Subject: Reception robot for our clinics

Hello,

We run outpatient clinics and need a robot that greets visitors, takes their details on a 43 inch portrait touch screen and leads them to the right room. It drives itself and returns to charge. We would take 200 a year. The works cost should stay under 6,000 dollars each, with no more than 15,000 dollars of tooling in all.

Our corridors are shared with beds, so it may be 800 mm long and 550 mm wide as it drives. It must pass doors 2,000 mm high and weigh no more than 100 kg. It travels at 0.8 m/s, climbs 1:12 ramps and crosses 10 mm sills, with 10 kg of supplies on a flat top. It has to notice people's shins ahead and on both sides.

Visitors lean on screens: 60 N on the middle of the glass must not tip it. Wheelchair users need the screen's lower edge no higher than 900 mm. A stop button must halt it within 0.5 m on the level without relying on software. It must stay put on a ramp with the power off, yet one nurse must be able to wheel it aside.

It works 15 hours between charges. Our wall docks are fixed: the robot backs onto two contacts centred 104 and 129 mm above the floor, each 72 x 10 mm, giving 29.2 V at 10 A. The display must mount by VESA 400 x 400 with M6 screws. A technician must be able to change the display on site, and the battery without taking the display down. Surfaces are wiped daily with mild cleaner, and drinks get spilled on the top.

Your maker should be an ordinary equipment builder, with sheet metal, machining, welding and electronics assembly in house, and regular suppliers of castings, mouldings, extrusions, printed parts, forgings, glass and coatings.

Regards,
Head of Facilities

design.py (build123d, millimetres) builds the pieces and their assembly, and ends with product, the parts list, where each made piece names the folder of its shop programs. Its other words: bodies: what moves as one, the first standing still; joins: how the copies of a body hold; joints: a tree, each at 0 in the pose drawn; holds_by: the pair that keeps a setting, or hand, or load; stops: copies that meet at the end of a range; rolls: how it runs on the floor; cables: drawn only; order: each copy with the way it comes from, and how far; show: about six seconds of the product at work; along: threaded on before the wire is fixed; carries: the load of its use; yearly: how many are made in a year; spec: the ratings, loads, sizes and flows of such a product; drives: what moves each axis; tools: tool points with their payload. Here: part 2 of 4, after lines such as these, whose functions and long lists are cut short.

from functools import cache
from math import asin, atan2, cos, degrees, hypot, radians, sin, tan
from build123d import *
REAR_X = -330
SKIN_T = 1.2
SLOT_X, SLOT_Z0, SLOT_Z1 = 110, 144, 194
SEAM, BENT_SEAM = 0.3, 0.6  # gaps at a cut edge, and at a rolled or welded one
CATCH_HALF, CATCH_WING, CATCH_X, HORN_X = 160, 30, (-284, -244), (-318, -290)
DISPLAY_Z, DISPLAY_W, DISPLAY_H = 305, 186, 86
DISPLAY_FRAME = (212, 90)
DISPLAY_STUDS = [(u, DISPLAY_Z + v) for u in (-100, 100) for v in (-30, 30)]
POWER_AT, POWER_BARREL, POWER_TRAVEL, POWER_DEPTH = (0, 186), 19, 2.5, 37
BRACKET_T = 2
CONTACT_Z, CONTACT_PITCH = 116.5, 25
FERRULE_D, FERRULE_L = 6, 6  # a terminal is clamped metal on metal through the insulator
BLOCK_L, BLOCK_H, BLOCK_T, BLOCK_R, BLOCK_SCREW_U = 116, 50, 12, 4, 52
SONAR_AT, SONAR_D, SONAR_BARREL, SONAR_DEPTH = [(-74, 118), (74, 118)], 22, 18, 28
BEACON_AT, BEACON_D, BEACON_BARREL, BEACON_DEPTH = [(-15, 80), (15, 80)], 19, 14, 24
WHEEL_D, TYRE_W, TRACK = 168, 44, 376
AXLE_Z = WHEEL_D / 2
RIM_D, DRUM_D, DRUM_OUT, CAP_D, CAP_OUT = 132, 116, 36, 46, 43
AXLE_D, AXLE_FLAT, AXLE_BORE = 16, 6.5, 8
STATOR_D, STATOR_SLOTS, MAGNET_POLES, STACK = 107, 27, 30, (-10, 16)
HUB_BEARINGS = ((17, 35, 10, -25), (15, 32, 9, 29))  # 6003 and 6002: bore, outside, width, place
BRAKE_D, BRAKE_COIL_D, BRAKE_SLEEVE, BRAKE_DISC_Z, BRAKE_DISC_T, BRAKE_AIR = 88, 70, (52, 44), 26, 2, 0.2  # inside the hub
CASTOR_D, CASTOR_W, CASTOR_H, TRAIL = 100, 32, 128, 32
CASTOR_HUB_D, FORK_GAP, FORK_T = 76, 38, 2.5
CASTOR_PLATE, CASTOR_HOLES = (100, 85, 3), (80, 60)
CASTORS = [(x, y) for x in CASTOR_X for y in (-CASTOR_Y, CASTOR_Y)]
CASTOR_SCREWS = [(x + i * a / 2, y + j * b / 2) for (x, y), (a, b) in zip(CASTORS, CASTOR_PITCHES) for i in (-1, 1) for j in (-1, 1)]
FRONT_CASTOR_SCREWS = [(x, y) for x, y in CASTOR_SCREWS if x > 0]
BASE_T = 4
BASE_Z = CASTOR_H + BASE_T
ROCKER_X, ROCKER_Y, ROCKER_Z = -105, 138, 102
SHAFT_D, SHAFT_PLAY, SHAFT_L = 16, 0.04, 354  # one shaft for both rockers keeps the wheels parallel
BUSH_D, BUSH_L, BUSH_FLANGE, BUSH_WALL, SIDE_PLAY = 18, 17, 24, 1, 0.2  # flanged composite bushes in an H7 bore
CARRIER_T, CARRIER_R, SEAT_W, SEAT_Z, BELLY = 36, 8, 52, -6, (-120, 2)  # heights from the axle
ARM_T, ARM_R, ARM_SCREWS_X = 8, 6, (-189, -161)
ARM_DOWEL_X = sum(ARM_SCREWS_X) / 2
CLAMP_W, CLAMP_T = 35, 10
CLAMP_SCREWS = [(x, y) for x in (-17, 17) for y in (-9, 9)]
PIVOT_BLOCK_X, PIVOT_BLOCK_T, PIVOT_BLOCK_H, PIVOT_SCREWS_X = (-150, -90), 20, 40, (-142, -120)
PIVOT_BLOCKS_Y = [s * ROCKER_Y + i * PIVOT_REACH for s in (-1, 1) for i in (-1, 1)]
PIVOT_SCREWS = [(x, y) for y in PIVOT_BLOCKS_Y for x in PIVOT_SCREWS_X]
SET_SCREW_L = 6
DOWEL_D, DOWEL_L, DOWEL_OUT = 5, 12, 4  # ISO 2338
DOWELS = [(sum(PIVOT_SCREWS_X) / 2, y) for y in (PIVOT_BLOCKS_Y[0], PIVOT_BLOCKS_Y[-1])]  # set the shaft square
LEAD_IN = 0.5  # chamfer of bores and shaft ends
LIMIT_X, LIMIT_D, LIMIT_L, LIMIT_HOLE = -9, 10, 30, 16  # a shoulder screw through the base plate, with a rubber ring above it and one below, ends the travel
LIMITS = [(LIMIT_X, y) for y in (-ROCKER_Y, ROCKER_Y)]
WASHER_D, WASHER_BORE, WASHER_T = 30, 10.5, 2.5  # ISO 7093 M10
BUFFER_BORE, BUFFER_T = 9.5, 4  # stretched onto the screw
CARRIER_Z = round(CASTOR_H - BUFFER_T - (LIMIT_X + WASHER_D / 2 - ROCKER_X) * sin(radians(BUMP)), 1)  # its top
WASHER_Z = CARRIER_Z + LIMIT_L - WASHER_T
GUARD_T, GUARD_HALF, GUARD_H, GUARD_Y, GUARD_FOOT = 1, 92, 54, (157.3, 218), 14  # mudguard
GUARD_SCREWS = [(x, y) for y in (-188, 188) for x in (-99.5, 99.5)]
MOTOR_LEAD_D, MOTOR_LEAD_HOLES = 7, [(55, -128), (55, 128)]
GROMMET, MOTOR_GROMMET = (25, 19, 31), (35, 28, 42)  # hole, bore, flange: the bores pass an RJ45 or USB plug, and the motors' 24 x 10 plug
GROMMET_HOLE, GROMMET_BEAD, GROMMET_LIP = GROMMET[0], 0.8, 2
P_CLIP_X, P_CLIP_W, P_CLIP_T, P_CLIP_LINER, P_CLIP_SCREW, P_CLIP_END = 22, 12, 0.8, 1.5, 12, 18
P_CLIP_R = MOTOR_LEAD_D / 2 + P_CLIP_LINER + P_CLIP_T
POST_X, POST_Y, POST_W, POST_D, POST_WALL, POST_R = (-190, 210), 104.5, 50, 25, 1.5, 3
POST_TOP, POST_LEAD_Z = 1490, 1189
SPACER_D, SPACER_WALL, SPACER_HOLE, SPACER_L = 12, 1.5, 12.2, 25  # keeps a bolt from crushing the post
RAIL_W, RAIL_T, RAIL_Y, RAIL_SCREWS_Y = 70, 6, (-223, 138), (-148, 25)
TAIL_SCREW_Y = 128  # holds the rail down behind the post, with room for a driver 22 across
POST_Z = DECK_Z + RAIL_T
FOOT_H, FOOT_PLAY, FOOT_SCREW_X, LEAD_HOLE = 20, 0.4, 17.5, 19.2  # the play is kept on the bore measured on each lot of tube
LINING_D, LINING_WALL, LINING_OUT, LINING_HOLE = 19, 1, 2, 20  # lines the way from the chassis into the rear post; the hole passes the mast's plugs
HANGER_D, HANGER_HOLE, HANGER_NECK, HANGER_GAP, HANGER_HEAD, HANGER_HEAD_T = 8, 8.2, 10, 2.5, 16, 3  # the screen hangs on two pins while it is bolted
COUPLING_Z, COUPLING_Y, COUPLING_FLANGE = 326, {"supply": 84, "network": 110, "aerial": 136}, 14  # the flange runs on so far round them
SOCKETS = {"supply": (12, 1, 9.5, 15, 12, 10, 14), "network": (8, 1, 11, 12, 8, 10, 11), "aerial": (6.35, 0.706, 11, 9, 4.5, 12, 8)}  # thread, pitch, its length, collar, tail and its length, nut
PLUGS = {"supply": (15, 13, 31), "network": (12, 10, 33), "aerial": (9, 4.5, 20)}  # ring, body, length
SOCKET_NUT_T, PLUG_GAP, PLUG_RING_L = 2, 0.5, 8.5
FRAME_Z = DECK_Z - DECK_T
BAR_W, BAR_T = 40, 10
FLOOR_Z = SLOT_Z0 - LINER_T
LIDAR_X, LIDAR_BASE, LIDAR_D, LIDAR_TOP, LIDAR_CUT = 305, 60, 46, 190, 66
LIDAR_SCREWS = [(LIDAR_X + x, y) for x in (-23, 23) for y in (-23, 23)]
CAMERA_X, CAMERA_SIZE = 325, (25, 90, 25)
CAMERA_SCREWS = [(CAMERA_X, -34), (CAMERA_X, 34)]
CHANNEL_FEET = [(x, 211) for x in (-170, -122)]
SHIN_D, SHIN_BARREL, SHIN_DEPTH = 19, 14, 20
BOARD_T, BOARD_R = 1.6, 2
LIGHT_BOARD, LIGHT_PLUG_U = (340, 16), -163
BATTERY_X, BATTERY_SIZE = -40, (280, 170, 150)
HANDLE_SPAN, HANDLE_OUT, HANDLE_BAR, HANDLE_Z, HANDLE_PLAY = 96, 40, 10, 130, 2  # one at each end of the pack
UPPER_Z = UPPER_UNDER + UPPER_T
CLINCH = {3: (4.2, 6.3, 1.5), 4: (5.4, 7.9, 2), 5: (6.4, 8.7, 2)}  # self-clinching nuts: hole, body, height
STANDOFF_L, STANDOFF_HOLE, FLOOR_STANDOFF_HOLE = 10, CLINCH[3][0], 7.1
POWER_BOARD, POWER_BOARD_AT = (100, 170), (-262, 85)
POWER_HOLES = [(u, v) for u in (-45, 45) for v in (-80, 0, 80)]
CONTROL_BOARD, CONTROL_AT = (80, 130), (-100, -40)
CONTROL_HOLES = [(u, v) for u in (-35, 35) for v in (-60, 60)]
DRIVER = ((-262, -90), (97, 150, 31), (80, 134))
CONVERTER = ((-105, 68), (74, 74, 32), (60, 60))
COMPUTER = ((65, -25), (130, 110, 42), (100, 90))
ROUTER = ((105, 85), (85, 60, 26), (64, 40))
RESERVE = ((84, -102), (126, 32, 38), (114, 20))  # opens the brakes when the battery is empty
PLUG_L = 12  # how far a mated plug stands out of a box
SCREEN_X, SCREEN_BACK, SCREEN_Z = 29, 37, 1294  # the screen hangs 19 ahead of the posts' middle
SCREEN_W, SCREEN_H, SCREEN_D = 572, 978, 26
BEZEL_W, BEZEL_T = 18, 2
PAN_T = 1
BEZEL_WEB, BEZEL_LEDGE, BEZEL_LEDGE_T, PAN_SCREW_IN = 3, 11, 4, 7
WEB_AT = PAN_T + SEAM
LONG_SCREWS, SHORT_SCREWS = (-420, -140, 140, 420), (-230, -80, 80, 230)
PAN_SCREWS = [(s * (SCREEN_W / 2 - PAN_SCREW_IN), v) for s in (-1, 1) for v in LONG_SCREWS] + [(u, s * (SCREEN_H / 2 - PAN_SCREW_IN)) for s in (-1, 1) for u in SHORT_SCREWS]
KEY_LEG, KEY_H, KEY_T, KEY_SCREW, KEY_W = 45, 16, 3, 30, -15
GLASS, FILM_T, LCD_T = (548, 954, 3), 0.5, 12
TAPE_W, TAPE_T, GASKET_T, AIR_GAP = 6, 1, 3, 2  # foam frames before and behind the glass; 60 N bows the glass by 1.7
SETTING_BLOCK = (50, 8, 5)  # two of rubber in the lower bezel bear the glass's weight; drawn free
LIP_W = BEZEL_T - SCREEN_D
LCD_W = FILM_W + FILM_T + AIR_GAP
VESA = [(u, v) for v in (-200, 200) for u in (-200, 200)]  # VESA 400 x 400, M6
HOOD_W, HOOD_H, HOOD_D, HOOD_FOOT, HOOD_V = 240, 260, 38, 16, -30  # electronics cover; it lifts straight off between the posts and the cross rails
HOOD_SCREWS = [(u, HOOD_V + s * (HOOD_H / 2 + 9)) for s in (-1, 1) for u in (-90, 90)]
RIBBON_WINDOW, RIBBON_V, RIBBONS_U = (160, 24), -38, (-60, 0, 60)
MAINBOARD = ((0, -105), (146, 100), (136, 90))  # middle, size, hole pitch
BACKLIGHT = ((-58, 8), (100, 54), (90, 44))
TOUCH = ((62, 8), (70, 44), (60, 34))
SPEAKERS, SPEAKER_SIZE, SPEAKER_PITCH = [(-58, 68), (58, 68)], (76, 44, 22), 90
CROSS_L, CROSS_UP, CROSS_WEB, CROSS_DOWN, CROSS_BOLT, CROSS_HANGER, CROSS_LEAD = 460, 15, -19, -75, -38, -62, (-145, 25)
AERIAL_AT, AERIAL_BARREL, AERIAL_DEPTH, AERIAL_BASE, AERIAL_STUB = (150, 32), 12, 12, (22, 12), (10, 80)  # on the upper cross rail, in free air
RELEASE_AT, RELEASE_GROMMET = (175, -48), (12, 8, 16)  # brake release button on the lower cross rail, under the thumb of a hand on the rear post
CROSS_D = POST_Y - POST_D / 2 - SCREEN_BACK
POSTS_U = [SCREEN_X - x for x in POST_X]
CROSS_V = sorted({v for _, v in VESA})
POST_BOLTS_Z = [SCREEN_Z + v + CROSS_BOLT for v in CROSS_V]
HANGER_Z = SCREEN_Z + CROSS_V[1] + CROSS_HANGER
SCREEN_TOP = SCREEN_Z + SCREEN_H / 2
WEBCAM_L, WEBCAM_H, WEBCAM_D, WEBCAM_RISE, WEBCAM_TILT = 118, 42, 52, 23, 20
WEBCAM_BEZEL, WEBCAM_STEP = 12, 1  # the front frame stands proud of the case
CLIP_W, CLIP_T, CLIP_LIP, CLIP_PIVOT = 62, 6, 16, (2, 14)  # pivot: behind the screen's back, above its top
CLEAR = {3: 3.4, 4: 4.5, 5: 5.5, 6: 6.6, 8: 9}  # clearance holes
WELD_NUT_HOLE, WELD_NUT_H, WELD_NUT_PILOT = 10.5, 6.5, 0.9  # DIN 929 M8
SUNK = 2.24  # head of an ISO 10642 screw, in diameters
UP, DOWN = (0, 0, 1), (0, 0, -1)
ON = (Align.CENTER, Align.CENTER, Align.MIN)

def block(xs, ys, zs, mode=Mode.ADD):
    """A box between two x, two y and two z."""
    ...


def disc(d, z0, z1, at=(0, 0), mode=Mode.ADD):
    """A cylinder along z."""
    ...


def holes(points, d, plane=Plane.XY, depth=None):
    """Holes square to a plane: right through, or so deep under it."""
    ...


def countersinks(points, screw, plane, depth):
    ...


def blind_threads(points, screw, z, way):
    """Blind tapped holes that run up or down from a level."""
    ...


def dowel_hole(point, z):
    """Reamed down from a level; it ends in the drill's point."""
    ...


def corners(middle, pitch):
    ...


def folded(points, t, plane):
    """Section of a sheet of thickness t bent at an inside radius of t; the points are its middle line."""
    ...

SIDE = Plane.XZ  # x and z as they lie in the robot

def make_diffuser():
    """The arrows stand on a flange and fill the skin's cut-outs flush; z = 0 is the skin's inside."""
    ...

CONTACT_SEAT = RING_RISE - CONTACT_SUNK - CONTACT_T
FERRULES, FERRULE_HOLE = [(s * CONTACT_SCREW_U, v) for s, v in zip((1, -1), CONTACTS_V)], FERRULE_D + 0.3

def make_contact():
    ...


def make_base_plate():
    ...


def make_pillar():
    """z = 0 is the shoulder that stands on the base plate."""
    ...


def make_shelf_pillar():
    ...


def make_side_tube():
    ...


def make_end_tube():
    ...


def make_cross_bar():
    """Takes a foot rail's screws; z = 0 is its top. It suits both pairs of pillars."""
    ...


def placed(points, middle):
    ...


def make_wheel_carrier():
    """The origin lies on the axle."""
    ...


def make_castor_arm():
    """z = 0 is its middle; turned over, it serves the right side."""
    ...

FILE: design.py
def make_pivot_block():
    """z = 0 is its top. A set screw from below pushes the shaft the way that the wheels do."""
    axis = ROCKER_Z - CASTOR_H
    with BuildPart() as pivot:
        block(PIVOT_BLOCK_X, (-PIVOT_BLOCK_T / 2, PIVOT_BLOCK_T / 2), (0, -PIVOT_BLOCK_H))
        holes([(ROCKER_X, axis)], SHAFT_D, SIDE)
        chamfer(pivot.edges().filter_by(GeomType.CIRCLE), LEAD_IN)
        disc(6, axis, -PIVOT_BLOCK_H, (ROCKER_X, 0), Mode.SUBTRACT)
        blind_threads([(x, 0) for x in PIVOT_SCREWS_X], 6, 0, -1)
        dowel_hole((DOWELS[0][0], 0), 0)
    return pivot.part


def make_rocker_shaft():
    with BuildPart() as shaft:
        disc(SHAFT_D - SHAFT_PLAY, 0, SHAFT_L)
        chamfer(shaft.edges().filter_by(GeomType.CIRCLE), 2 * LEAD_IN)
    return shaft.part


def make_bush():
    """z = 0 is the underside of its flange."""
    with BuildPart() as bush:
        disc(BUSH_D, 0, BUSH_WALL - BUSH_L)
        chamfer(bush.edges().sort_by(Axis.Z)[0], 0.3 * BUSH_WALL)
        disc(BUSH_FLANGE, 0, BUSH_WALL)
        holes([(0, 0)], SHAFT_D)
    return bush.part


def make_mudguard():
    """The left one, on z = 0: a hood over the tyre, with a wall toward the battery."""
    h, (y0, y1) = GUARD_T / 2, GUARD_Y
    x, top = GUARD_HALF - h, GUARD_H - h
    hood = [(-x - GUARD_FOOT, h), (-x, h), (-x, top), (x, top), (x, h), (x + GUARD_FOOT, h)]
    with BuildPart() as guard:
        extrude(folded(hood, GUARD_T, SIDE.offset(-y1)), amount=y1 - y0 - 2 * GUARD_T, dir=(0, -1, 0))
        extrude(folded([(y0 + h, SEAM), (y0 + h, top), (y1, top)], GUARD_T, Plane.YZ), amount=GUARD_HALF - 2 * GUARD_T, both=True)
        holes(GUARD_SCREWS[2:], CLEAR[4])
    return guard.part


def make_axle_clamp():
    """Bears on the axle's flat, and stays 0.5 off the carrier; its screws take 5 N m."""
    with BuildPart() as clamp:
        Box(SEAT_W, CLAMP_W, CLAMP_T, align=ON)
        holes(CLAMP_SCREWS, CLEAR[6])
    return clamp.part


def ring(outside, bore, z0, z1):
    with BuildPart() as part:
        disc(outside, z0, z1)
        holes([(0, 0)], bore)
    return part.part


# ================================================================ posts
def make_foot_rail():
    """The origin lies under the post's middle."""
    with BuildPart() as rail:
        with BuildSketch():
            with Locations((0, sum(RAIL_Y) / 2 - POST_Y)):
                RectangleRounded(RAIL_W, RAIL_Y[1] - RAIL_Y[0], 2)
        extrude(amount=RAIL_T)
        holes([(0, y - POST_Y) for y in RAIL_SCREWS_Y], CLEAR[8])
        holes([(0, TAIL_SCREW_Y - POST_Y)], CLEAR[6])
        holes([(0, 0)], LEAD_HOLE)
        countersinks([(-FOOT_SCREW_X, 0), (FOOT_SCREW_X, 0)], 6, Plane((0, 0, 0), (1, 0, 0), DOWN), RAIL_T)
    return rail.part


POST_HOLES = [z - POST_Z for z in POST_BOLTS_Z]


def make_post():
    with BuildPart() as post:
        with BuildSketch():
            RectangleRounded(POST_W, POST_D, POST_R)
            RectangleRounded(POST_W - 2 * POST_WALL, POST_D - 2 * POST_WALL, POST_R - POST_WALL, mode=Mode.SUBTRACT)
        extrude(amount=POST_TOP - POST_Z)
        holes([(0, z) for z in POST_HOLES], CLEAR[8], SIDE)
        holes([(0, z) for z in POST_HOLES], SPACER_HOLE, SIDE.offset(-POST_D / 2), POST_D / 2)
        holes([(0, POST_LEAD_Z - POST_Z)], GROMMET_HOLE, SIDE.offset(POST_D / 2), POST_D / 2)
        holes([(0, HANGER_Z - POST_Z)], HANGER_HOLE, SIDE)
    return post.part


def make_hanger_pin():
    """Goes through both walls of a post; z = 0 is the shoulder on the post's front."""
    with BuildPart() as pin:
        disc(HANGER_D, 0, -POST_D)
        chamfer(pin.edges().sort_by(Axis.Z)[0], LEAD_IN)
        disc(HANGER_NECK, 0, HANGER_GAP)
        disc(HANGER_HEAD, HANGER_GAP, HANGER_GAP + HANGER_HEAD_T)
    return pin.part


def make_post_spacer():
    return ring(SPACER_D, SPACER_D - 2 * SPACER_WALL, 0, SPACER_L)


FOOT_SIZE = (POST_W - 2 * POST_WALL - FOOT_PLAY, POST_D - 2 * POST_WALL - FOOT_PLAY)


def make_post_foot():
    with BuildPart() as foot:
        with BuildSketch():
            RectangleRounded(*FOOT_SIZE, 2)
        extrude(amount=FOOT_H)
        holes([(0, 0)], LEAD_HOLE)
        holes([(-FOOT_SCREW_X, 0), (FOOT_SCREW_X, 0)], 6)
    return foot.part


LINING_Z = FRAME_Z - BAR_T - LINING_OUT
LINING_L = POST_Z + FOOT_H + LINING_OUT - LINING_Z


def make_cable_bush():
    return ring(LINING_D, LINING_D - 2 * LINING_WALL, 0, LINING_L)


def make_cross_rail():
    """A Z section from the screen's back to the posts, with the holes of both rails; the origin lies on a row of VESA screws."""
    h = BRACKET_T / 2
    line = [(CROSS_UP, h), (CROSS_WEB + h, h), (CROSS_WEB + h, CROSS_D - h), (CROSS_DOWN, CROSS_D - h)]
    with BuildPart() as rail:
        extrude(folded(line, BRACKET_T, Plane.YZ.offset(sum(POSTS_U) / 2)), amount=CROSS_L / 2, both=True)
        holes([(u, 0) for u, _ in VESA[:2]], CLEAR[6])
        holes([(u, CROSS_BOLT) for u in POSTS_U], WELD_NUT_HOLE)
        with BuildSketch():  # notches that drop over the hanger pins, with a flared mouth
            with Locations(*[(u, CROSS_DOWN) for u in POSTS_U]):
                SlotCenterToCenter(2 * (CROSS_HANGER - CROSS_DOWN), HANGER_NECK + 2 * SEAM, rotation=90)
                RegularPolygon(HANGER_NECK, 4)
        extrude(amount=CROSS_D, mode=Mode.SUBTRACT)
        holes([CROSS_LEAD], GROMMET_HOLE, SIDE)
        holes([AERIAL_AT], AERIAL_BARREL + SEAM, SIDE)
        holes([RELEASE_AT], POWER_BARREL + 0.2)
    return rail.part


# ================================================================ screen
BEZEL_SECTION = [(0, -SCREEN_D), (BEZEL_W, -SCREEN_D), (BEZEL_W, LIP_W), (WEB_AT + BEZEL_WEB, LIP_W),
                 (WEB_AT + BEZEL_WEB, -PAN_T - BEZEL_LEDGE_T), (BEZEL_LEDGE, -PAN_T - BEZEL_LEDGE_T), (BEZEL_LEDGE, -PAN_T),
                 (WEB_AT + 1, -PAN_T), (WEB_AT, -PAN_T - 1), (WEB_AT, LIP_W), (0, LIP_W)]


def bezel(length, screws):
    """A mitred length of the frame's extrusion: y runs inward from the screen's edge."""
    with BuildPart() as bar:
        with BuildSketch(Plane.YZ):
            Polygon(*BEZEL_SECTION, align=None)
        extrude(amount=length / 2, both=True)
        with BuildSketch():
            Polygon((-length / 2, 0), (length / 2, 0), (0, length / 2), align=None)
        extrude(amount=-SCREEN_D, mode=Mode.INTERSECT)
        holes([(u, PAN_SCREW_IN) for u in screws], 3, Plane.XY.offset(-PAN_T), BEZEL_LEDGE_T)
        countersinks([(s * (length / 2 - KEY_SCREW), KEY_W) for s in (-1, 1)], 3, SIDE.offset(-WEB_AT), BEZEL_WEB)
    return bar.part


def make_long_bezel():
    return bezel(SCREEN_H, LONG_SCREWS)


def make_short_bezel():
    return bezel(SCREEN_W, SHORT_SCREWS)


def make_corner_key():
    """The origin lies on the screen's outer corner."""
    at = WEB_AT + BEZEL_WEB + KEY_T / 2
    with BuildPart() as key:
        extrude(folded([(KEY_LEG, at), (at, at), (at, KEY_LEG)], KEY_T, Plane.XY.offset(KEY_W)), amount=KEY_H / 2, both=True)
        holes([(KEY_SCREW, KEY_W)], 3, SIDE)
        holes([(KEY_SCREW, KEY_W)], 3, Plane.YZ)
    return key.part


SCREEN_STANDOFFS = [p for middle, _, pitch in (MAINBOARD, BACKLIGHT, TOUCH) for p in corners(middle, pitch)]
SPEAKER_STANDOFFS = [(u + s * SPEAKER_PITCH / 2, v) for u, v in SPEAKERS for s in (-1, 1)]


def make_back_pan():
    h = PAN_T / 2
    u, v = SCREEN_W / 2 - h, SCREEN_H / 2 - h
    with BuildPart() as pan:
        extrude(folded([(-u, LIP_W), (-u, -h), (u, -h), (u, LIP_W)], PAN_T, SIDE), amount=SCREEN_H / 2 - 2 * PAN_T, both=True)
        extrude(folded([(-v, LIP_W), (-v, -h), (v, -h), (v, LIP_W)], PAN_T, Plane.YZ), amount=SCREEN_W / 2 - 2 * PAN_T, both=True)
        with BuildSketch():
            with Locations((0, RIBBON_V)):
                SlotOverall(*RIBBON_WINDOW)
        extrude(amount=-PAN_T, mode=Mode.SUBTRACT)
        holes(PAN_SCREWS, CLEAR[3])
        holes(VESA, CLEAR[6])
        holes(SCREEN_STANDOFFS + SPEAKER_STANDOFFS + HOOD_SCREWS, STANDOFF_HOLE)
    return pan.part


def make_electronics_cover():
    h, top = PAN_T / 2, HOOD_D - PAN_T / 2
    u, v = HOOD_W / 2 - h, HOOD_H / 2 - h
    v0, v1 = HOOD_V - v, HOOD_V + v
    with BuildPart() as cover:
        extrude(folded([(v0 - HOOD_FOOT, h), (v0, h), (v0, top), (v1, top), (v1, h), (v1 + HOOD_FOOT, h)], PAN_T, Plane.YZ), amount=HOOD_W / 2 - 2 * PAN_T, both=True)
        extrude(folded([(-u, SEAM), (-u, top), (u, top), (u, SEAM)], PAN_T, SIDE.offset(-HOOD_V)), amount=HOOD_H / 2 - 2 * PAN_T, both=True)
        with BuildSketch(Plane.YZ):  # notches that drop over the leads once they are plugged in
            with Locations((MAINBOARD[0][1] + 10, 0)):
                RectangleRounded(70, 54, 6)
        extrude(amount=HOOD_W, both=True, mode=Mode.SUBTRACT)
        with BuildSketch(Plane.XY.offset(HOOD_D)):  # sound outlets and vents
            with Locations(*SPEAKERS, *[(u, MAINBOARD[0][1]) for u, _ in SPEAKERS]):
                with GridLocations(0, 9, 1, 5):
                    SlotOverall(70, 4)
        extrude(amount=-PAN_T, mode=Mode.SUBTRACT)
        holes(HOOD_SCREWS, CLEAR[3])
    return cover.part


# ================================================================ circuit boards of the maker's own
def bare_board(size, mounts=()):
    with BuildPart() as board:
        with BuildSketch():
            RectangleRounded(*size, BOARD_R)
        extrude(amount=BOARD_T)
        if mounts:
            holes(mounts, 3.2)
    return board.part


def make_power_board():
    return bare_board(POWER_BOARD, POWER_HOLES)


def make_controller_board():
    return bare_board(CONTROL_BOARD, CONTROL_HOLES)


def make_light_board():
    return bare_board(LIGHT_BOARD)


# ================================================================ bought: hub motor; z points outward from the tyre's middle
AXLE_SHOULDER = ROCKER_Y + CARRIER_T / 2 - TRACK / 2
AXLE_END = AXLE_SHOULDER - CARRIER_T
MAGNET_D = STATOR_D + 7
YOKE_BORE, SPIDER_T, HUB_BACK, DRUM_BORE, DRUM_WALL = 54, 6, -20, MAGNET_D - 8, 3


def make_hub_axle():
    (bore1, _, _, z1), (bore2, _, width2, z2) = HUB_BEARINGS
    with BuildPart() as axle:
        disc(AXLE_D, AXLE_END, AXLE_SHOULDER)
        chamfer(axle.edges().sort_by(Axis.Z)[0], 1)
        block((-AXLE_D, AXLE_D), (-AXLE_FLAT, -AXLE_D), (AXLE_END, AXLE_SHOULDER), Mode.SUBTRACT)
        disc(bore1 + 3, AXLE_SHOULDER, z1)
        disc(bore1, z1, z2)
        disc(bore2, z2, z2 + width2)
        disc(YOKE_BORE, 0, SPIDER_T)  # the stator's spider
        with PolarLocations(18, 5):
            Hole(5)
        disc(AXLE_BORE, AXLE_END, -4, mode=Mode.SUBTRACT)
    return axle.part


@cache
def make_hub_stator():
    with BuildPart() as stator:
        with BuildSketch(Plane.XY.offset(STACK[0])):
            Circle(35)
            with PolarLocations(43, STATOR_SLOTS):
                Rectangle(18, 4.4)
            with PolarLocations(STATOR_D / 2 - 1.5, STATOR_SLOTS):
                Rectangle(2.5, 10)
            Circle(YOKE_BORE / 2, mode=Mode.SUBTRACT)
        extrude(amount=STACK[1] - STACK[0])
    return stator.part


def make_hub_winding():
    middle, height = sum(STACK) / 2, STACK[1] - STACK[0]
    with BuildPart() as coil:
        with BuildSketch(Plane.YZ.offset(-7)):
            RectangleRounded(8, height + 8, 3)
            Rectangle(4.4, height, mode=Mode.SUBTRACT)
        extrude(amount=14)
    with BuildPart() as winding:
        disc(75, STACK[0] - 2.5, STACK[0] - 0.5)  # the links between the coils
        holes([(0, 0)], 70)
        with Locations((0, 0, middle)):
            with PolarLocations(43.2, STATOR_SLOTS):
                add(coil.part)
    return winding.part


def make_hub_sensor_board():
    with BuildPart() as board:
        with BuildSketch(Plane.XY.offset(STACK[0] - 4)):
            with BuildLine():
                arc = CenterArc((0, 0), 43, 40, 100)
            SlotArc(arc, 14)
        extrude(amount=-BOARD_T)
        with Locations((0, 0, STACK[0] - 4 - BOARD_T)):
            with PolarLocations(45, 3, 63, 81):  # Hall sensors
                Box(4, 4, 2)
    return board.part


def make_hub_magnets():
    with BuildPart() as magnets:
        with BuildSketch(Plane.XY.offset(STACK[0])):
            Circle(MAGNET_D / 2)
            Circle(MAGNET_D / 2 - 3, mode=Mode.SUBTRACT)
            with PolarLocations(MAGNET_D / 2 - 3, MAGNET_POLES):
                Rectangle(4, 0.8, mode=Mode.SUBTRACT)
        extrude(amount=STACK[1] - STACK[0])
    return magnets.part

def make_hub_shell():
    _, seat, width, z = HUB_BEARINGS[1]
    with BuildPart() as hub:
        disc(DRUM_D, 0, DRUM_OUT)
        fillet(hub.edges().sort_by(Axis.Z)[-1], 5)
        disc(CAP_D, 0, CAP_OUT)
        fillet(hub.edges().sort_by(Axis.Z)[-1], 2)
        disc(RIM_D, HUB_BACK, TYRE_W / 2)
        disc(MAGNET_D, HUB_BACK, STACK[1] + 1, mode=Mode.SUBTRACT)
        disc(DRUM_BORE, 0, DRUM_OUT - DRUM_WALL, mode=Mode.SUBTRACT)
        disc(seat + 10, z, DRUM_OUT)
        disc(seat, 0, z + width, mode=Mode.SUBTRACT)
        disc(seat - 6, 0, z + width + 1, mode=Mode.SUBTRACT)
    return hub.part


def make_hub_brake():
    """Coil, armature and pressure plate, keyed to the axle; its springs pinch the disc unless the coil has current."""
    (sleeve, bore), face, plate = BRAKE_SLEEVE, BRAKE_DISC_Z - BRAKE_AIR, BRAKE_DISC_Z + BRAKE_DISC_T + BRAKE_AIR
    with BuildPart() as brake:
        disc(sleeve, SPIDER_T, plate)
        disc(BRAKE_COIL_D, STACK[1] + 1, face)
        disc(BRAKE_D, STACK[1] + 5, face)
        disc(BRAKE_D, plate, plate + 3)
        disc(bore, face, CAP_OUT, mode=Mode.SUBTRACT)
        holes([(0, 0)], HUB_BEARINGS[0][0])
    return brake.part


def make_hub_brake_disc():
    """Lined on both faces; the splines that turn it with the drum are left out."""
    return ring(DRUM_BORE, BRAKE_SLEEVE[0] + 4, BRAKE_DISC_Z, BRAKE_DISC_Z + BRAKE_DISC_T)


def make_hub_cover():
    _, seat, width, z = HUB_BEARINGS[0]
    with BuildPart() as cover:
        disc(RIM_D, HUB_BACK - 3, HUB_BACK)
        disc(seat + 9, z - 1, z + width)
        with Locations((0, 0, HUB_BACK - 3)):
            with PolarLocations((RIM_D + MAGNET_D) / 4, 6):  # screw heads
                Cylinder(3.5, 4)
        disc(seat, z, z + width, mode=Mode.SUBTRACT)
        holes([(0, 0)], seat - 6)
    return cover.part


def make_tyre():
    with BuildPart() as tyre:
        disc(WHEEL_D, -TYRE_W / 2, TYRE_W / 2)
        fillet(tyre.edges().filter_by(GeomType.CIRCLE), 11)
        holes([(0, 0)], RIM_D)
    return tyre.part


def bearing_rings(bore, outside, width, z):
    race = bore + 0.32 * (outside - bore)
    return ring(race, bore, z, z + width), ring(outside, race + 0.1, z, z + width)


# ================================================================ bought: castor; z = 0 is the top of its plate
CASTOR_AXLE = Location((-TRAIL, 0, CASTOR_D / 2 - CASTOR_H), (90, 0, 0))
CROWN_Z, KING_PIN, CASTOR_BOLT = -13, 12, 8


def make_castor_plate():
    with BuildPart() as plate:
        with BuildSketch():
            RectangleRounded(*CASTOR_PLATE[:2], 7)
        extrude(amount=-CASTOR_PLATE[2])
        holes(corners((0, 0), CASTOR_HOLES), CLEAR[8])
        disc(54, -CASTOR_PLATE[2], -8)  # upper race
        disc(KING_PIN, 0, CROWN_Z - FORK_T)
        disc(KING_PIN + 6, CROWN_Z - FORK_T - 0.1, CROWN_Z - FORK_T - 3)
        disc(KING_PIN, CROWN_Z, CROWN_Z - FORK_T - 1)
    return plate.part


def make_castor_fork():
    y, x, z = (FORK_GAP + FORK_T) / 2, -TRAIL, CASTOR_AXLE.position.Z
    with BuildPart() as fork:
        extrude(folded([(-y, z - 10), (-y, CROWN_Z - FORK_T / 2), (y, CROWN_Z - FORK_T / 2), (y, z - 10)], FORK_T, Plane.YZ), amount=CASTOR_D, both=True)
        with BuildSketch(SIDE) as leg:
            Polygon((x - 11, z - 8), (x + 22, z - 8), (x + 36, z + 26), (x + 60, z + 46), (x + 60, 0), (x - 11, 0), align=None)
            fillet(leg.vertices().group_by(Axis.Y)[0], 3)
        extrude(amount=CASTOR_D, both=True, mode=Mode.INTERSECT)
        disc(56, CROWN_Z, -8.1)  # lower race
        holes([(0, 0)], KING_PIN + 0.2)
        with Locations(CASTOR_AXLE):
            Cylinder(CASTOR_BOLT / 2, FORK_GAP + 2 * FORK_T)
        for side in (-1, 1):  # riveted ends of the axle
            with Locations((x, side * (y + FORK_T), z)):
                Cylinder(7, FORK_T + 1, rotation=(90, 0, 0))
    return fork.part


def make_castor_wheel():
    with BuildPart() as wheel:
        disc(CASTOR_HUB_D, -CASTOR_W / 2, CASTOR_W / 2)
        disc(CASTOR_HUB_D + 6, -4, 4)  # rib that keys the tread
        disc(24, 0.2 - FORK_GAP / 2, FORK_GAP / 2 - 0.2)
        holes([(0, 0)], CASTOR_BOLT + 0.2)
    return wheel.part


def make_castor_tread():
    with BuildPart() as tread:
        disc(CASTOR_D, -CASTOR_W / 2, CASTOR_W / 2)
        fillet(tread.edges().filter_by(GeomType.CIRCLE), 11)
        holes([(0, 0)], CASTOR_HUB_D)
        disc(CASTOR_HUB_D + 6, -4, 4, mode=Mode.SUBTRACT)
    return tread.part


# ================================================================ bought: supply, computers and sensors
def box_body(unit, fins=0):
    """A cased unit that stands on z = 0, with four M4 holes from below and cooling ribs along x."""
    _, (length, width, height), pitch = unit
    with BuildPart() as case:
        with BuildSketch():
            RectangleRounded(length, width, 4)
        extrude(amount=height)
        if fins:
            with Locations((0, 0, height)):
                with GridLocations(0, 7, 1, fins):
                    Box(length, 4, 12, mode=Mode.SUBTRACT)
        for at in corners((0, 0), pitch):
            disc(4, 0, 8, at, Mode.SUBTRACT)
    return case.part


# mated plugs of the boxes: where each stands on the case, and the way its lead leaves
DRIVER_PLUGS = {"supply": ((34, 55, 31), UP), "left motor": ((34, 15, 31), UP), "right motor": ((34, -20, 31), UP), "bus": ((0, 35, 31), UP),
                "enable": ((-34, 35, 31), UP)}
CONVERTER_PLUGS = {"in": ((-37, -3, 14), (-1, 0, 0)), "controller": ((37, -20, 14), (1, 0, 0)), "computer": ((37, -5, 14), (1, 0, 0)), "router": ((37, 10, 14), (1, 0, 0))}
COMPUTER_PLUGS = {"supply": ((-30, 55, 14), (0, 1, 0)), "network": ((-55, 55, 24), (0, 1, 0)), "controller": ((-65, -15, 16), (-1, 0, 0)), "display": ((-65, -42, 16), (-1, 0, 0)),
                  "camera": ((65, -5, 17), (1, 0, 0)), "lidar": ((65, 25, 17), (1, 0, 0)), "ranger": ((65, 45, 17), (1, 0, 0))}
ROUTER_PLUGS = {name: ((-42.5, y, z), (-1, 0, 0)) for name, y, z in (("computer", -21, 18), ("supply", -7, 14), ("screen", 7, 18), ("aerial", 21, 14))}
BATTERY_PLUG, BATTERY_BUS = (((-110, s * BATTERY_SIZE[1] / 2, 110), (0, s, 0)) for s in (1, -1))
LIDAR_PLUG = ((-LIDAR_BASE / 2, 0, 9), (-1, 0, 0))
RESERVE_PLUG = ((-RESERVE[1][0] / 2, 0, 17), (-1, 0, 0))


def with_plugs(case, plugs, size=(12, 9)):
    with BuildPart() as unit:
        add(case)
        for at, way in plugs:
            with Locations(Plane(at, (0, 1, 0) if not way[1] else (1, 0, 0), way)):
                Box(*size, PLUG_L, align=ON)
                Box(size[0] + 3, size[1] + 3, 2, align=ON)
    return unit.part


def make_wheel_driver():
    return with_plugs(box_body(DRIVER), DRIVER_PLUGS.values(), (24, 10))


def make_converter():
    return with_plugs(box_body(CONVERTER, 9), CONVERTER_PLUGS.values(), (9, 8))


def make_computer():
    return with_plugs(box_body(COMPUTER, 14), COMPUTER_PLUGS.values())


def make_router():
    return with_plugs(box_body(ROUTER), ROUTER_PLUGS.values(), (10, 9))


def make_reserve_battery():
    return with_plugs(box_body(RESERVE), [RESERVE_PLUG], (9, 8))


def make_battery():
    with BuildPart() as pack:
        Box(*BATTERY_SIZE, align=ON)
        fillet(pack.edges().filter_by(Axis.Z), 8)
        chamfer(pack.edges().group_by(Axis.Z)[-1], 3)
        for side in (-1, 1):
            end, bow, y = side * BATTERY_SIZE[0] / 2, side * (BATTERY_SIZE[0] / 2 + HANDLE_OUT - HANDLE_BAR / 2), HANDLE_SPAN / 2
            with BuildLine(Plane.XY.offset(HANDLE_Z)) as path:
                FilletPolyline((end, -y), (bow, -y), (bow, y), (end, y), radius=HANDLE_BAR + 2)
            with BuildSketch(Plane((end, -y, HANDLE_Z), z_dir=(side, 0, 0))):
                Circle(HANDLE_BAR / 2)
            sweep(path=path.line)
    return with_plugs(with_plugs(pack.part, [BATTERY_PLUG], (18, 10)), [BATTERY_BUS], (9, 6))


def make_lidar():
    base, top = SLOT_Z0 - CASTOR_H - 1, LIDAR_TOP - CASTOR_H
    with BuildPart() as lidar:
        with BuildSketch():
            RectangleRounded(LIDAR_BASE, LIDAR_BASE, 6)
        extrude(amount=base)
        with Locations((0, 0, base)):
            Cone(LIDAR_D / 2, LIDAR_D / 2 - 4, top - base, align=ON)  # optical hood
        block((-LIDAR_BASE / 2 + 2, 0), (-10, 10), (base, top))  # spine in the blind sector
        for at in placed(LIDAR_SCREWS, (-LIDAR_X, 0)):
            disc(4, 0, 8, at, Mode.SUBTRACT)
    return with_plugs(lidar.part, [LIDAR_PLUG], (11, 7))


def make_aerial():
    """A stub on a threaded barrel; z = 0 is the face that it stands on."""
    (base, base_h), (stub, height) = AERIAL_BASE, AERIAL_STUB
    with BuildPart() as aerial:
        disc(stub, 0, height)
        fillet(aerial.edges().sort_by(Axis.Z)[-1], 0.4 * stub)
        disc(base, 0, base_h)
        disc(AERIAL_BARREL, 0, -AERIAL_DEPTH)
    return aerial.part


def panel_socket(name):
    """z = 0 is its collar's face, behind the panel. Contacts and key are left out."""
    barrel, _, length, collar, tail, depth, _ = SOCKETS[name]
    with BuildPart() as socket:
        disc(barrel, 0, length)
        chamfer(socket.edges().sort_by(Axis.Z)[-1], 0.4)
        disc(collar, 0, -SOCKET_NUT_T)
        disc(tail, 0, -depth)
    return socket.part


PLUG_Z = BRACKET_T + SOCKET_NUT_T + PLUG_GAP  # where a plug's ring begins on its socket


def cable_plug(name):
    """As it sits on its socket; the ring that screws it on is drawn in one with it."""
    (barrel, _, seat, *_), (ring_d, body, length) = SOCKETS[name], PLUGS[name]
    with BuildPart() as plug:
        disc(ring_d, PLUG_Z, PLUG_Z + PLUG_RING_L)
        disc(body, PLUG_Z, PLUG_Z + length)
        chamfer(plug.edges().sort_by(Axis.Z)[-1], 0.1 * body)
        disc(barrel, 0, seat, mode=Mode.SUBTRACT)
    return plug.part


CAMERA_PLUG = ((-CAMERA_SIZE[0] / 2, -30, CAMERA_SIZE[2] / 2), (-1, 0, 0))


def make_depth_camera():
    depth, length, height = CAMERA_SIZE
    with BuildPart() as camera:
        with BuildSketch(Plane.YZ):
            with Locations((0, height / 2)):
                RectangleRounded(length, height, 6)
        extrude(amount=depth / 2, both=True)
        holes([(y, height / 2) for y in (-30, -10, 10, 30)], 10, Plane.YZ.offset(depth / 2), 1.5)  # lenses and projector
        for at in placed(CAMERA_SCREWS, (-CAMERA_X, 0)):
            disc(3, 0, 6, at, Mode.SUBTRACT)
    return with_plugs(camera.part, [CAMERA_PLUG], (11, 7))


def panel_sensor(head, barrel, depth, proud=1.5):
    """A round sensor whose head lies on z = 0."""
    with BuildPart() as sensor:
        disc(head, 0, proud)
        chamfer(sensor.edges().sort_by(Axis.Z)[-1], proud / 2)
        disc(barrel, 0, -depth)
        disc(barrel - 4, proud - 0.3, proud, mode=Mode.SUBTRACT)
    return sensor.part


def panel_nut(barrel, flats, height=3):
    with BuildPart() as nut:
        with BuildSketch():
            RegularPolygon(flats / 2, 6, major_radius=False)
        extrude(amount=height)
        holes([(0, 0)], barrel)
    return nut.part


def make_rear_display():
    with BuildPart() as display:
        block((-DISPLAY_W / 2 + SEAM, DISPLAY_W / 2 - SEAM), (-DISPLAY_H / 2 + SEAM, DISPLAY_H / 2 - SEAM), (0, -14))
        block(*[(-size / 2, size / 2) for size in DISPLAY_FRAME], (-SKIN_T, -SKIN_T - 2))
        holes(placed(DISPLAY_STUDS, (0, -DISPLAY_Z)), CLEAR[3])
    return with_plugs(display.part, [((67, 35, -14), DOWN)])


def button_body(head, proud, barrel, cap, travel, depth):
    """Bezel, threaded barrel and contact block of a flush push button; z = 0 is the panel's face."""
    with BuildPart() as body:
        disc(head, 0, proud)
        chamfer(body.edges().sort_by(Axis.Z)[-1], 0.8)
        disc(barrel, 0, -16)
        disc(0.6 * barrel + 5, 0, 7 - depth)
        with Locations((0, 0, 3.5 - depth)):
            with GridLocations(barrel / 4, 0, 3, 1):  # terminals
                Box(0.8, 2.8, 7)
        disc(cap + 0.2, proud, proud - 2.5 - travel, mode=Mode.SUBTRACT)
    return body.part


def button_cap(cap, proud):
    with BuildPart() as button:
        disc(cap, proud - 2.5, proud + 0.3)
        fillet(button.edges().sort_by(Axis.Z)[-1], 0.25)
    return button.part


# ================================================================ bought: screen
def pane(size, w):
    with BuildPart() as sheet:
        with Locations((0, 0, w)):
            Box(*size, align=ON)
    return sheet.part


def foam_frame(t, w):
    """Foam tape laid round the edge of the glass."""
    with BuildPart() as frame:
        with BuildSketch(Plane.XY.offset(w)):
            Rectangle(*GLASS[:2])
            Rectangle(GLASS[0] - 2 * TAPE_W, GLASS[1] - 2 * TAPE_W, mode=Mode.SUBTRACT)
        extrude(amount=t)
    return frame.part


def make_setting_block():
    return pane(SETTING_BLOCK, 0)


def make_lcd():
    back = LCD_W + LCD_T
    with BuildPart() as lcd:
        add(pane((*GLASS[:2], LCD_T), LCD_W))
        for at in VESA:
            disc(22, back, -PAN_T, at)
        holes(VESA, 6, Plane.XY.offset(-PAN_T), 12)
        for u in RIBBONS_U:  # sockets for touch, video and backlight
            block((u - 14, u + 14), (RIBBON_V - 3, RIBBON_V + 3), (back, back + 4))
    return lcd.part


def bought_board(unit, parts):
    """A bought board with its larger parts, each as (u, v, length, width, height)."""
    _, size, pitch = unit
    with BuildPart() as board:
        add(bare_board(size, corners((0, 0), pitch)))
        for u, v, *sizes in parts:
            with Locations((u, v, BOARD_T)):
                Box(*sizes, align=ON)
    return board.part


def make_mainboard():
    return bought_board(MAINBOARD, [(0, 0, 36, 36, 12), (-30, -25, 14, 11, 1.5), (-30, 8, 14, 11, 1.5), (32, -24, 16, 14, 2),  # processor with sink, memory, radio
                                    (63, 24, 22, 16, 13), (-66, 24, 16, 14, 11), (66, -2, 16, 14, 12),  # Ethernet, USB, supply
                                    *[(u, 44, 14 if u else 28, 6, 6) for u in (-52, -30, 0, 30, 52)]])


def make_backlight_board():
    return bought_board(BACKLIGHT, [(-18, 4, 14, 14, 9), (4, 4, 10, 10, 12), (18, 4, 10, 10, 12), (-2, -22, 20, 6, 6), (28, -22, 14, 6, 6)])


def make_touch_board():
    return bought_board(TOUCH, [(0, 4, 14, 14, 1.5), (-2, -17, 22, 6, 6), (-20, 0, 6, 12, 6)])


def make_speaker():
    with BuildPart() as speaker:
        with BuildSketch():
            RectangleRounded(*SPEAKER_SIZE[:2], 6)
        extrude(amount=SPEAKER_SIZE[2])
        with BuildSketch():
            SlotOverall(SPEAKER_PITCH + 10, 12)
        extrude(amount=BOARD_T)
        with BuildSketch(Plane.XY.offset(SPEAKER_SIZE[2])):  # cone
            SlotOverall(62, 34)
        extrude(amount=-4, taper=45, mode=Mode.SUBTRACT)
        holes([(-SPEAKER_PITCH / 2, 0), (SPEAKER_PITCH / 2, 0)], 3.2)
    return speaker.part


HINGE_PIN, HINGE_W = 4, 10


def make_webcam_clip():
    """The origin lies on the screen's top edge at its back."""
    y, z = CLIP_PIVOT
    with BuildPart() as clip:
        with BuildSketch(Plane.YZ) as hook:
            Polygon((-SCREEN_D - 4, -CLIP_LIP), (-SCREEN_D, -CLIP_LIP), (-SCREEN_D, 0), (0, 0), (0, -45), (10, -45), (10, CLIP_T), (-SCREEN_D - 4, CLIP_T), align=None)
            fillet(hook.vertices().group_by(Axis.Y)[-1], 3)
        extrude(amount=CLIP_W / 2, both=True)
        fillet(clip.edges().filter_by(Axis.Y).filter_by_position(Axis.Z, -CLIP_LIP - 1, -CLIP_LIP + 1), 5)
        block((-12, 12), (y - 5, y + 5), (CLIP_T, z))  # neck with the hinge's fork
        block((-HINGE_W / 2, HINGE_W / 2), (y - 5, y + 5), (CLIP_T + 1, z), Mode.SUBTRACT)
        with Locations((0, y, z)):
            Cylinder(HINGE_PIN / 2, 24, rotation=(0, 90, 0))
    return clip.part


def make_webcam_head():
    """The origin lies on the hinge."""
    with BuildPart() as head:
        with BuildSketch(SIDE):
            with Locations((0, WEBCAM_RISE)):
                SlotOverall(WEBCAM_L - 2 * WEBCAM_STEP, WEBCAM_H - 2 * WEBCAM_STEP)
        extrude(amount=WEBCAM_D / 2, both=True)
        face = SIDE.offset(WEBCAM_D / 2)
        with BuildSketch(face):
            with Locations((0, WEBCAM_RISE)):
                SlotOverall(WEBCAM_L, WEBCAM_H)
        extrude(amount=-WEBCAM_BEZEL)
        fillet(head.edges().group_by(Axis.Y)[-1], 6)
        fillet(head.edges().group_by(Axis.Y)[0], 2)
        holes([(0, WEBCAM_RISE)], 20, face, 1)  # lens
        holes([(0, WEBCAM_RISE)], 8, face, 3)
        holes([(-42, WEBCAM_RISE), (42, WEBCAM_RISE)], 2.5, face, 2)  # microphones
        Cylinder(4.5, HINGE_W, rotation=(0, 90, 0))
        holes([(0, 0)], HINGE_PIN, Plane.YZ)
    return head.part


# ================================================================ bought: fasteners and fittings
def key_socket(flats, top, depth):
    with BuildSketch(Plane.XY.offset(top)) as socket:
        RegularPolygon(flats / 2, 6, major_radius=False)
    extrude(socket.sketch, amount=-depth, mode=Mode.SUBTRACT)


KEYS = {3: 2, 4: 2.5, 5: 3, 6: 4, 8: 5}


@cache
def button_screw(d, length):
    """ISO 7380."""
    r, k = {3: 5.7, 4: 7.6, 5: 9.5, 6: 10.5, 8: 14}[d] / 2, 0.55 * d
    with BuildPart() as screw:
        with BuildSketch(SIDE):
            with BuildLine():
                Polyline((0.42 * r, k), (0, k), (0, -length), (0.4 * d, -length), (d / 2, 0.1 * d - length), (d / 2, 0), (r, 0), (r, 0.15 * k))
                RadiusArc((r, 0.15 * k), (0.42 * r, k), -1.1 * r)
            make_face()
        revolve(axis=Axis.Z)
        key_socket(KEYS[d], k, 0.6 * k)
    return screw.part


@cache
def cap_screw(d, length):
    """ISO 4762."""
    head, flats = {6: (10, 5), 8: (13, 6)}[d]
    with BuildPart() as screw:
        disc(head, 0, d)
        disc(d, 0, -length)
        chamfer([screw.edges().sort_by(Axis.Z)[i] for i in (0, -1)], 0.1 * d)
        key_socket(flats, d, 0.55 * d)
    return screw.part


@cache
def sunk_screw(d, length):
    """ISO 10642."""
    r = SUNK * d / 2
    with BuildPart() as screw:
        with BuildSketch(SIDE):
            Polygon((0, 0), (0, -length), (0.4 * d, -length), (d / 2, 0.1 * d - length), (d / 2, d / 2 - r), (r, 0), align=None)
        revolve(axis=Axis.Z)
        key_socket(KEYS[d], 0, 0.4 * d)
    return screw.part


def make_flange_bolt():
    """DIN 6921 M8 x 20."""
    d, length, flats, head, flange, edge = 8, 20, 13, 8.1, 18, 1.2
    with BuildPart() as bolt:
        disc(d, 0, -length)
        chamfer(bolt.edges().sort_by(Axis.Z)[0], 0.1 * d)
        disc(flange, 0, edge)
        with Locations((0, 0, edge)):
            Cone(flange / 2, flats / 2, edge, align=ON)
        with BuildSketch():
            RegularPolygon(flats / 2, 6, major_radius=False)
        extrude(amount=head)
    return bolt.part


def make_set_screw():
    """ISO 4026 M6."""
    with BuildPart() as screw:
        disc(6, 0, -SET_SCREW_L)
        chamfer(screw.edges().sort_by(Axis.Z)[0], 0.6)
        key_socket(3, 0, 2.3)
    return screw.part


LIMIT_NECK, LIMIT_THREAD = 2.8, 13


def make_shoulder_screw():
    """ISO 7379, M8; z = 0 is the shoulder's seat."""
    head, height, neck = 16, 7, 6.25
    with BuildPart() as screw:
        disc(head, LIMIT_L, LIMIT_L + height)
        disc(LIMIT_D, 0, LIMIT_L)
        disc(neck, 0, -LIMIT_NECK)
        disc(8, -LIMIT_NECK, -LIMIT_THREAD)
        chamfer([screw.edges().sort_by(Axis.Z)[i] for i in (0, -1)], 0.7)
        key_socket(5, LIMIT_L + height, 4.2)
    return screw.part


def make_dowel():
    with BuildPart() as pin:
        disc(DOWEL_D, 0, DOWEL_L)
        chamfer(pin.edges().filter_by(GeomType.CIRCLE), 0.5)
    return pin.part


def clinch_nut(d):
    shank, body, height = CLINCH[d]
    with BuildPart() as nut:
        disc(body, 0, height)
        disc(shank, 0, -0.9)
        holes([(0, 0)], d)
    return nut.part


def stud(length):
    with BuildPart() as pin:
        disc(3, 0, length)
        chamfer(pin.edges().sort_by(Axis.Z)[-1], 0.35)
    return pin.part


def make_lock_nut():
    """ISO 10511 M3."""
    with BuildPart() as nut:
        add(panel_nut(3, 5.5, 2.4))
        add(ring(5.2, 3, 2.4, 4))
    return nut.part


def make_weld_nut():
    """DIN 929 M8; its pilot centres it in the sheet."""
    with BuildPart() as nut:
        add(panel_nut(8, 14, WELD_NUT_H))
        add(ring(WELD_NUT_HOLE - 0.1, 8, -WELD_NUT_PILOT, 0))
    return nut.part


P_CLIP_LEGS = 2 * P_CLIP_T + 0.2


def make_p_clip_band():
    """The cable runs along y above the origin."""
    loop, bend, upper = P_CLIP_R - P_CLIP_T / 2, 1.5 + P_CLIP_T / 2, P_CLIP_LEGS - P_CLIP_T / 2
    fall = degrees(asin((P_CLIP_R - upper - bend) / (loop + bend)))
    x = (loop + bend) * cos(radians(fall))
    with BuildPart() as band:
        with BuildLine(SIDE) as path:
            Line((P_CLIP_END, P_CLIP_T / 2), (0, P_CLIP_T / 2))
            CenterArc((0, P_CLIP_R), loop, -90, -270 - fall)
            CenterArc((x, upper + bend), bend, 180 - fall, 90 + fall)
            Line((x, upper), (P_CLIP_END, upper))
        with BuildSketch(Plane((P_CLIP_END, 0, P_CLIP_T / 2), (0, 1, 0), (-1, 0, 0))):
            Rectangle(P_CLIP_W, P_CLIP_T)
        sweep(path=path.line)
        holes([(P_CLIP_SCREW, 0)], 5.3)
        fillet(band.edges().filter_by(Axis.Z).group_by(Axis.X)[-1], 0.4 * P_CLIP_W)
    return band.part


def make_p_clip_liner():
    with BuildPart() as liner:
        with BuildSketch(Plane.YZ) as channel:  # grips the band's edges
            with Locations((0, P_CLIP_LINER / 2)):
                Rectangle(P_CLIP_W + 2.4, P_CLIP_LINER + 2 * P_CLIP_T)
            with Locations((0, P_CLIP_T / 2)):
                Rectangle(P_CLIP_W + 0.1, P_CLIP_T + 0.1, mode=Mode.SUBTRACT)
            with Locations((0, -0.5)):
                Rectangle(P_CLIP_W - 4, 1.2, mode=Mode.SUBTRACT)
        extrude(amount=4.36)
        revolve(channel.sketch, axis=Axis((0, 0, P_CLIP_R), (0, 1, 0)), revolution_arc=278)
        split(bisect_by=Plane.XY)
    return liner.part


def grommet(panel, size=GROMMET):
    """The panel lies between z = 0 and z = -panel; a bead snaps in under it."""
    hole, bore, flange = size
    with BuildPart() as rubber:
        disc(flange, 0, GROMMET_LIP)
        disc(hole + 2 * GROMMET_BEAD, -panel, -panel - GROMMET_LIP)
        fillet(rubber.edges().filter_by(GeomType.CIRCLE), 0.8)
        disc(hole, 0, -panel)
        holes([(0, 0)], bore)
    return rubber.part


CAP_GRIP = 0.08


def make_post_cap():
    with BuildPart() as cap:
        with BuildSketch():
            RectangleRounded(POST_W, POST_D, POST_R)
        extrude(amount=5)
        fillet(cap.edges().group_by(Axis.Z)[-1], 2)
        with BuildSketch():
            RectangleRounded(POST_W - 2 * POST_WALL + CAP_GRIP, POST_D - 2 * POST_WALL + CAP_GRIP, POST_R - POST_WALL + CAP_GRIP / 2)
            Rectangle(POST_W - 7, POST_D - 7, mode=Mode.SUBTRACT)
        extrude(amount=-17)
    return cap.part


LUG_T, LUG_L = 0.8, 17


def make_ring_terminal():
    with BuildPart() as lug:
        disc(6.5, 0, LUG_T)
        block((0, 8), (-1.7, 1.7), (0, LUG_T))
        with BuildSketch(Plane.YZ.offset(7)):
            with Locations((0, 2.2)):
                Circle(2.1)
        extrude(amount=LUG_L - 7)
        holes([(0, 0)], 3.2)
    return lug.part


def make_floor_pad():
    with BuildPart() as pad:
        with Locations((0, 0, -10)):
            Cone(8.4, 10, 10, align=ON)
    return pad.part


# ================================================================ places
def at(point, z=UP, x=None):
    """A place whose z axis points that way."""
    return Plane(point, x or ((0, 1, 0) if z[0] else (1, 0, 0)), z).location


def on_level(points, z, way=UP):
    return [at((x, y, z), way) for x, y in points]


def on_face(face, points, w, way=UP):
    return [face * place for place in on_level(points, w, way)]


def on_sides(points, y, out=1):
    """The same x and z on the right and on the left side, pointing outward or inward."""
    return [at((x, s * y, z), (0, s * out, 0)) for s in (-1, 1) for x, z in points]


REAR = at((REAR_X, 0, 0), (-1, 0, 0), (0, -1, 0))
BACK = at((SCREEN_X, SCREEN_BACK, SCREEN_Z), (0, 1, 0), (-1, 0, 0))
HUBS = [at((0, s * TRACK / 2, AXLE_Z), (0, s, 0), (-s, 0, 0)) for s in (-1, 1)]
CASTOR_TOPS = [Location((x, y, CASTOR_H), (0, 0, 180 * (x > 0))) for x, y in CASTORS]
ROCKERS_Y = (-ROCKER_Y, ROCKER_Y)
RELEASE = BACK * Pos(RELEASE_AT[0], CROSS_V[0] + RELEASE_AT[1], CROSS_D)
CORNERS = [BACK * Location((i * SCREEN_W / 2, j * SCREEN_H / 2, 0), (0, 0, a)) for i, j, a in ((-1, -1, 0), (1, -1, 90), (1, 1, 180), (-1, 1, 270))]
DOCK_W = -SKIN_T - BRACKET_T  # inner face of the contact carrier
DOCK_BACK = DOCK_W - BLOCK_T
LUGS, LUG_W = placed(FERRULES, (0, CONTACT_Z)), DOCK_W + CONTACT_SEAT - FERRULE_L
P_CLIPS = [at((P_CLIP_X, y, UPPER_Z), UP, (0, y, 0)) for _, y in MOTOR_LEAD_HOLES]
CHANNEL_BOLTS = [(x, s * y) for s in (-1, 1) for x, y in CHANNEL_FEET]
PIVOT = (SCREEN_X, SCREEN_BACK + CLIP_PIVOT[0], SCREEN_TOP + CLIP_PIVOT[1])
SPACER_Y = POST_Y - POST_D / 2 + POST_WALL
POWER_CAP, BEZEL_PROUD = 14.5, 2
LOWER_WEB_V, WEB_V = (v + CROSS_WEB for v in CROSS_V)  # underside of each cross rail's web
COUPLINGS = {name: at((CATCH_X[1], y, COUPLING_Z), (-1, 0, 0)) for name, y in COUPLING_Y.items()}

if __name__ == "__main__":
    castor_plate, castor_fork, castor_wheel, castor_tread = make_castor_plate(), make_castor_fork(), make_castor_wheel(), make_castor_tread()
    axle, stator, winding, hall_board = make_hub_axle(), make_hub_stator(), make_hub_winding(), make_hub_sensor_board()
    magnets, hub_shell, hub_cover, tyre = make_hub_magnets(), make_hub_shell(), make_hub_cover(), make_tyre()
    brake, brake_disc = make_hub_brake(), make_hub_brake_disc()
    (inboard_inner, inboard_outer), (outboard_inner, outboard_outer) = (bearing_rings(*sizes) for sizes in HUB_BEARINGS)
    carrier, arm, clamp, pivot_block = make_wheel_carrier(), make_castor_arm(), make_axle_clamp(), make_pivot_block()
    bush, set_screw, shoulder_screw, buffer = make_bush(), make_set_screw(), make_shoulder_screw(), ring(WASHER_D, BUFFER_BORE, 0, BUFFER_T)
    dowel, mudguard, shelf_pillar = make_dowel(), make_mudguard(), make_shelf_pillar()
    push_switch, push_button, push_nut = button_body(22, BEZEL_PROUD, POWER_BARREL, POWER_CAP, POWER_TRAVEL, POWER_DEPTH), button_cap(POWER_CAP, BEZEL_PROUD), panel_nut(POWER_BARREL, 22)
    socket_nuts = {name: Pos(0, 0, BRACKET_T) * panel_nut(sizes[0], sizes[-1], SOCKET_NUT_T) for name, sizes in SOCKETS.items()}
    pillar, side_tube, end_tube, cross_bar = make_pillar(), make_side_tube(), make_end_tube(), make_cross_bar()
    rail, post, post_foot, post_cap, cross_rail = make_foot_rail(), make_post(), make_post_foot(), make_post_cap(), make_cross_rail()
    post_spacer, hanger_pin, flange_bolt = make_post_spacer(), make_hanger_pin(), make_flange_bolt()
    long_bezel, short_bezel, key, speaker, setting_block = make_long_bezel(), make_short_bezel(), make_corner_key(), make_speaker(), make_setting_block()
    diffuser, light_board, contact, lug, floor_pad = make_diffuser(), make_light_board(), make_contact(), make_ring_terminal(), make_floor_pad()
    sonar, beacon = panel_sensor(SONAR_D, SONAR_BARREL, SONAR_DEPTH), panel_sensor(BEACON_D, BEACON_BARREL, BEACON_DEPTH, 3)
    sonar_nut, beacon_nut = panel_nut(SONAR_BARREL, 22), panel_nut(BEACON_BARREL, 17)
    shin_sensor, shin_nut = panel_sensor(SHIN_D, SHIN_BARREL, SHIN_DEPTH), panel_nut(SHIN_BARREL, 17)
    standoff, spacer, ferrule = ring(STANDOFF_HOLE, 3, 0, STANDOFF_L), ring(FLOOR_STANDOFF_HOLE, 4, 0, FLOOR_Z - CASTOR_H), ring(FERRULE_D, 3.2, 0, FERRULE_L)
    clinch3, clinch4, clinch5, short_stud, block_stud = clinch_nut(3), clinch_nut(4), clinch_nut(5), stud(10), stud(20)
    washer, clip_band, clip_liner = ring(WASHER_D, WASHER_BORE, 0, WASHER_T), make_p_clip_band(), make_p_clip_liner()
    nut, weld_nut, base_grommet = make_lock_nut(), make_weld_nut(), grommet(BASE_T, MOTOR_GROMMET)
    m3x6, m3x10, m4x6, m4x8, m6x16 = button_screw(3, 6), button_screw(3, 10), button_screw(4, 6), button_screw(4, 8), button_screw(6, 16)

    assembly = Compound(children=[
        Pos(0, 0, CASTOR_H) * make_base_plate(),  # Base plate-1
        *[p * Rot(Z=90 * (p.position.X < 0)) * castor_plate for p in CASTOR_TOPS],  # Castor plate
        *[p * castor_fork for p in CASTOR_TOPS],  # Castor fork
        *[p * CASTOR_AXLE * castor_wheel for p in CASTOR_TOPS],  # Castor wheel
        *[p * CASTOR_AXLE * castor_tread for p in CASTOR_TOPS],  # Castor tread

        *[p * weld_nut for p in on_level(FRONT_CASTOR_SCREWS, BASE_Z)],  # Castor nut
        *[p * button_screw(8, 16) for p in on_level(CASTOR_SCREWS, CASTOR_H - CASTOR_PLATE[2], DOWN)],  # Castor screw
        *[Pos(0, y, CASTOR_H) * pivot_block for y in PIVOT_BLOCKS_Y],  # Pivot block
        *[p * dowel for p in on_level(DOWELS, CASTOR_H + DOWEL_OUT - DOWEL_L)],  # Pivot dowel
        *[p * m6x16 for p in on_level(PIVOT_SCREWS, BASE_Z)],  # Pivot screw
        at((ROCKER_X, -SHAFT_L / 2, ROCKER_Z), (0, 1, 0)) * make_rocker_shaft(),  # Rocker shaft-1
        *[p * set_screw for p in on_level([(ROCKER_X, y) for y in PIVOT_BLOCKS_Y], ROCKER_Z - (SHAFT_D - SHAFT_PLAY) / 2 - SET_SCREW_L, DOWN)],  # Shaft screw
        *[Pos(0, y, AXLE_Z) * carrier for y in ROCKERS_Y],  # Wheel carrier
        *[Pos(0, y, 0) * p * bush for y in ROCKERS_Y for p in on_sides([(ROCKER_X, ROCKER_Z)], CARRIER_T / 2)],  # Bush
        *[Location((0, y, CASTOR_H + ARM_T / 2), (180 * (y < 0), 0, 0)) * arm for y in ROCKERS_Y],  # Castor arm
        *[p * dowel for p in on_level([(ARM_DOWEL_X, y) for y in ROCKERS_Y], CASTOR_H + DOWEL_OUT - DOWEL_L)],  # Arm dowel
        *[p * button_screw(8, 20) for p in on_level([(x, y) for y in ROCKERS_Y for x in ARM_SCREWS_X], CASTOR_H + ARM_T)],  # Arm screw
        *[p * shoulder_screw for p in on_level(LIMITS, CARRIER_Z)],  # Limit screw
        *[p * washer for p in on_level(LIMITS, WASHER_Z)],  # Limit washer
        *[p * buffer for p in on_level(LIMITS, CARRIER_Z) + on_level(LIMITS, WASHER_Z - BUFFER_T)],  # Stop ring
        *[Pos(0, y, AXLE_Z - AXLE_FLAT - CLAMP_T) * clamp for y in ROCKERS_Y],  # Axle clamp
        *[p * cap_screw(6, 25) for y in ROCKERS_Y for p in on_level(placed(CLAMP_SCREWS, (0, y)), AXLE_Z - AXLE_FLAT - CLAMP_T, DOWN)],  # Clamp screw
        *[p * axle for p in HUBS],  # Hub axle
        *[p * stator for p in HUBS],  # Hub stator
        *[p * winding for p in HUBS],  # Hub winding
        *[p * hall_board for p in HUBS],  # Hub encoder board
        *[p * brake for p in HUBS],  # Hub brake
        *[p * brake_disc for p in HUBS],  # Hub brake disc
        *[p * inboard_inner for p in HUBS],  # Inboard bearing inner ring
        *[p * outboard_inner for p in HUBS],  # Outboard bearing inner ring
        *[p * inboard_outer for p in HUBS],  # Inboard bearing outer ring
        *[p * outboard_outer for p in HUBS],  # Outboard bearing outer ring
        *[p * magnets for p in HUBS],  # Hub magnet rotor
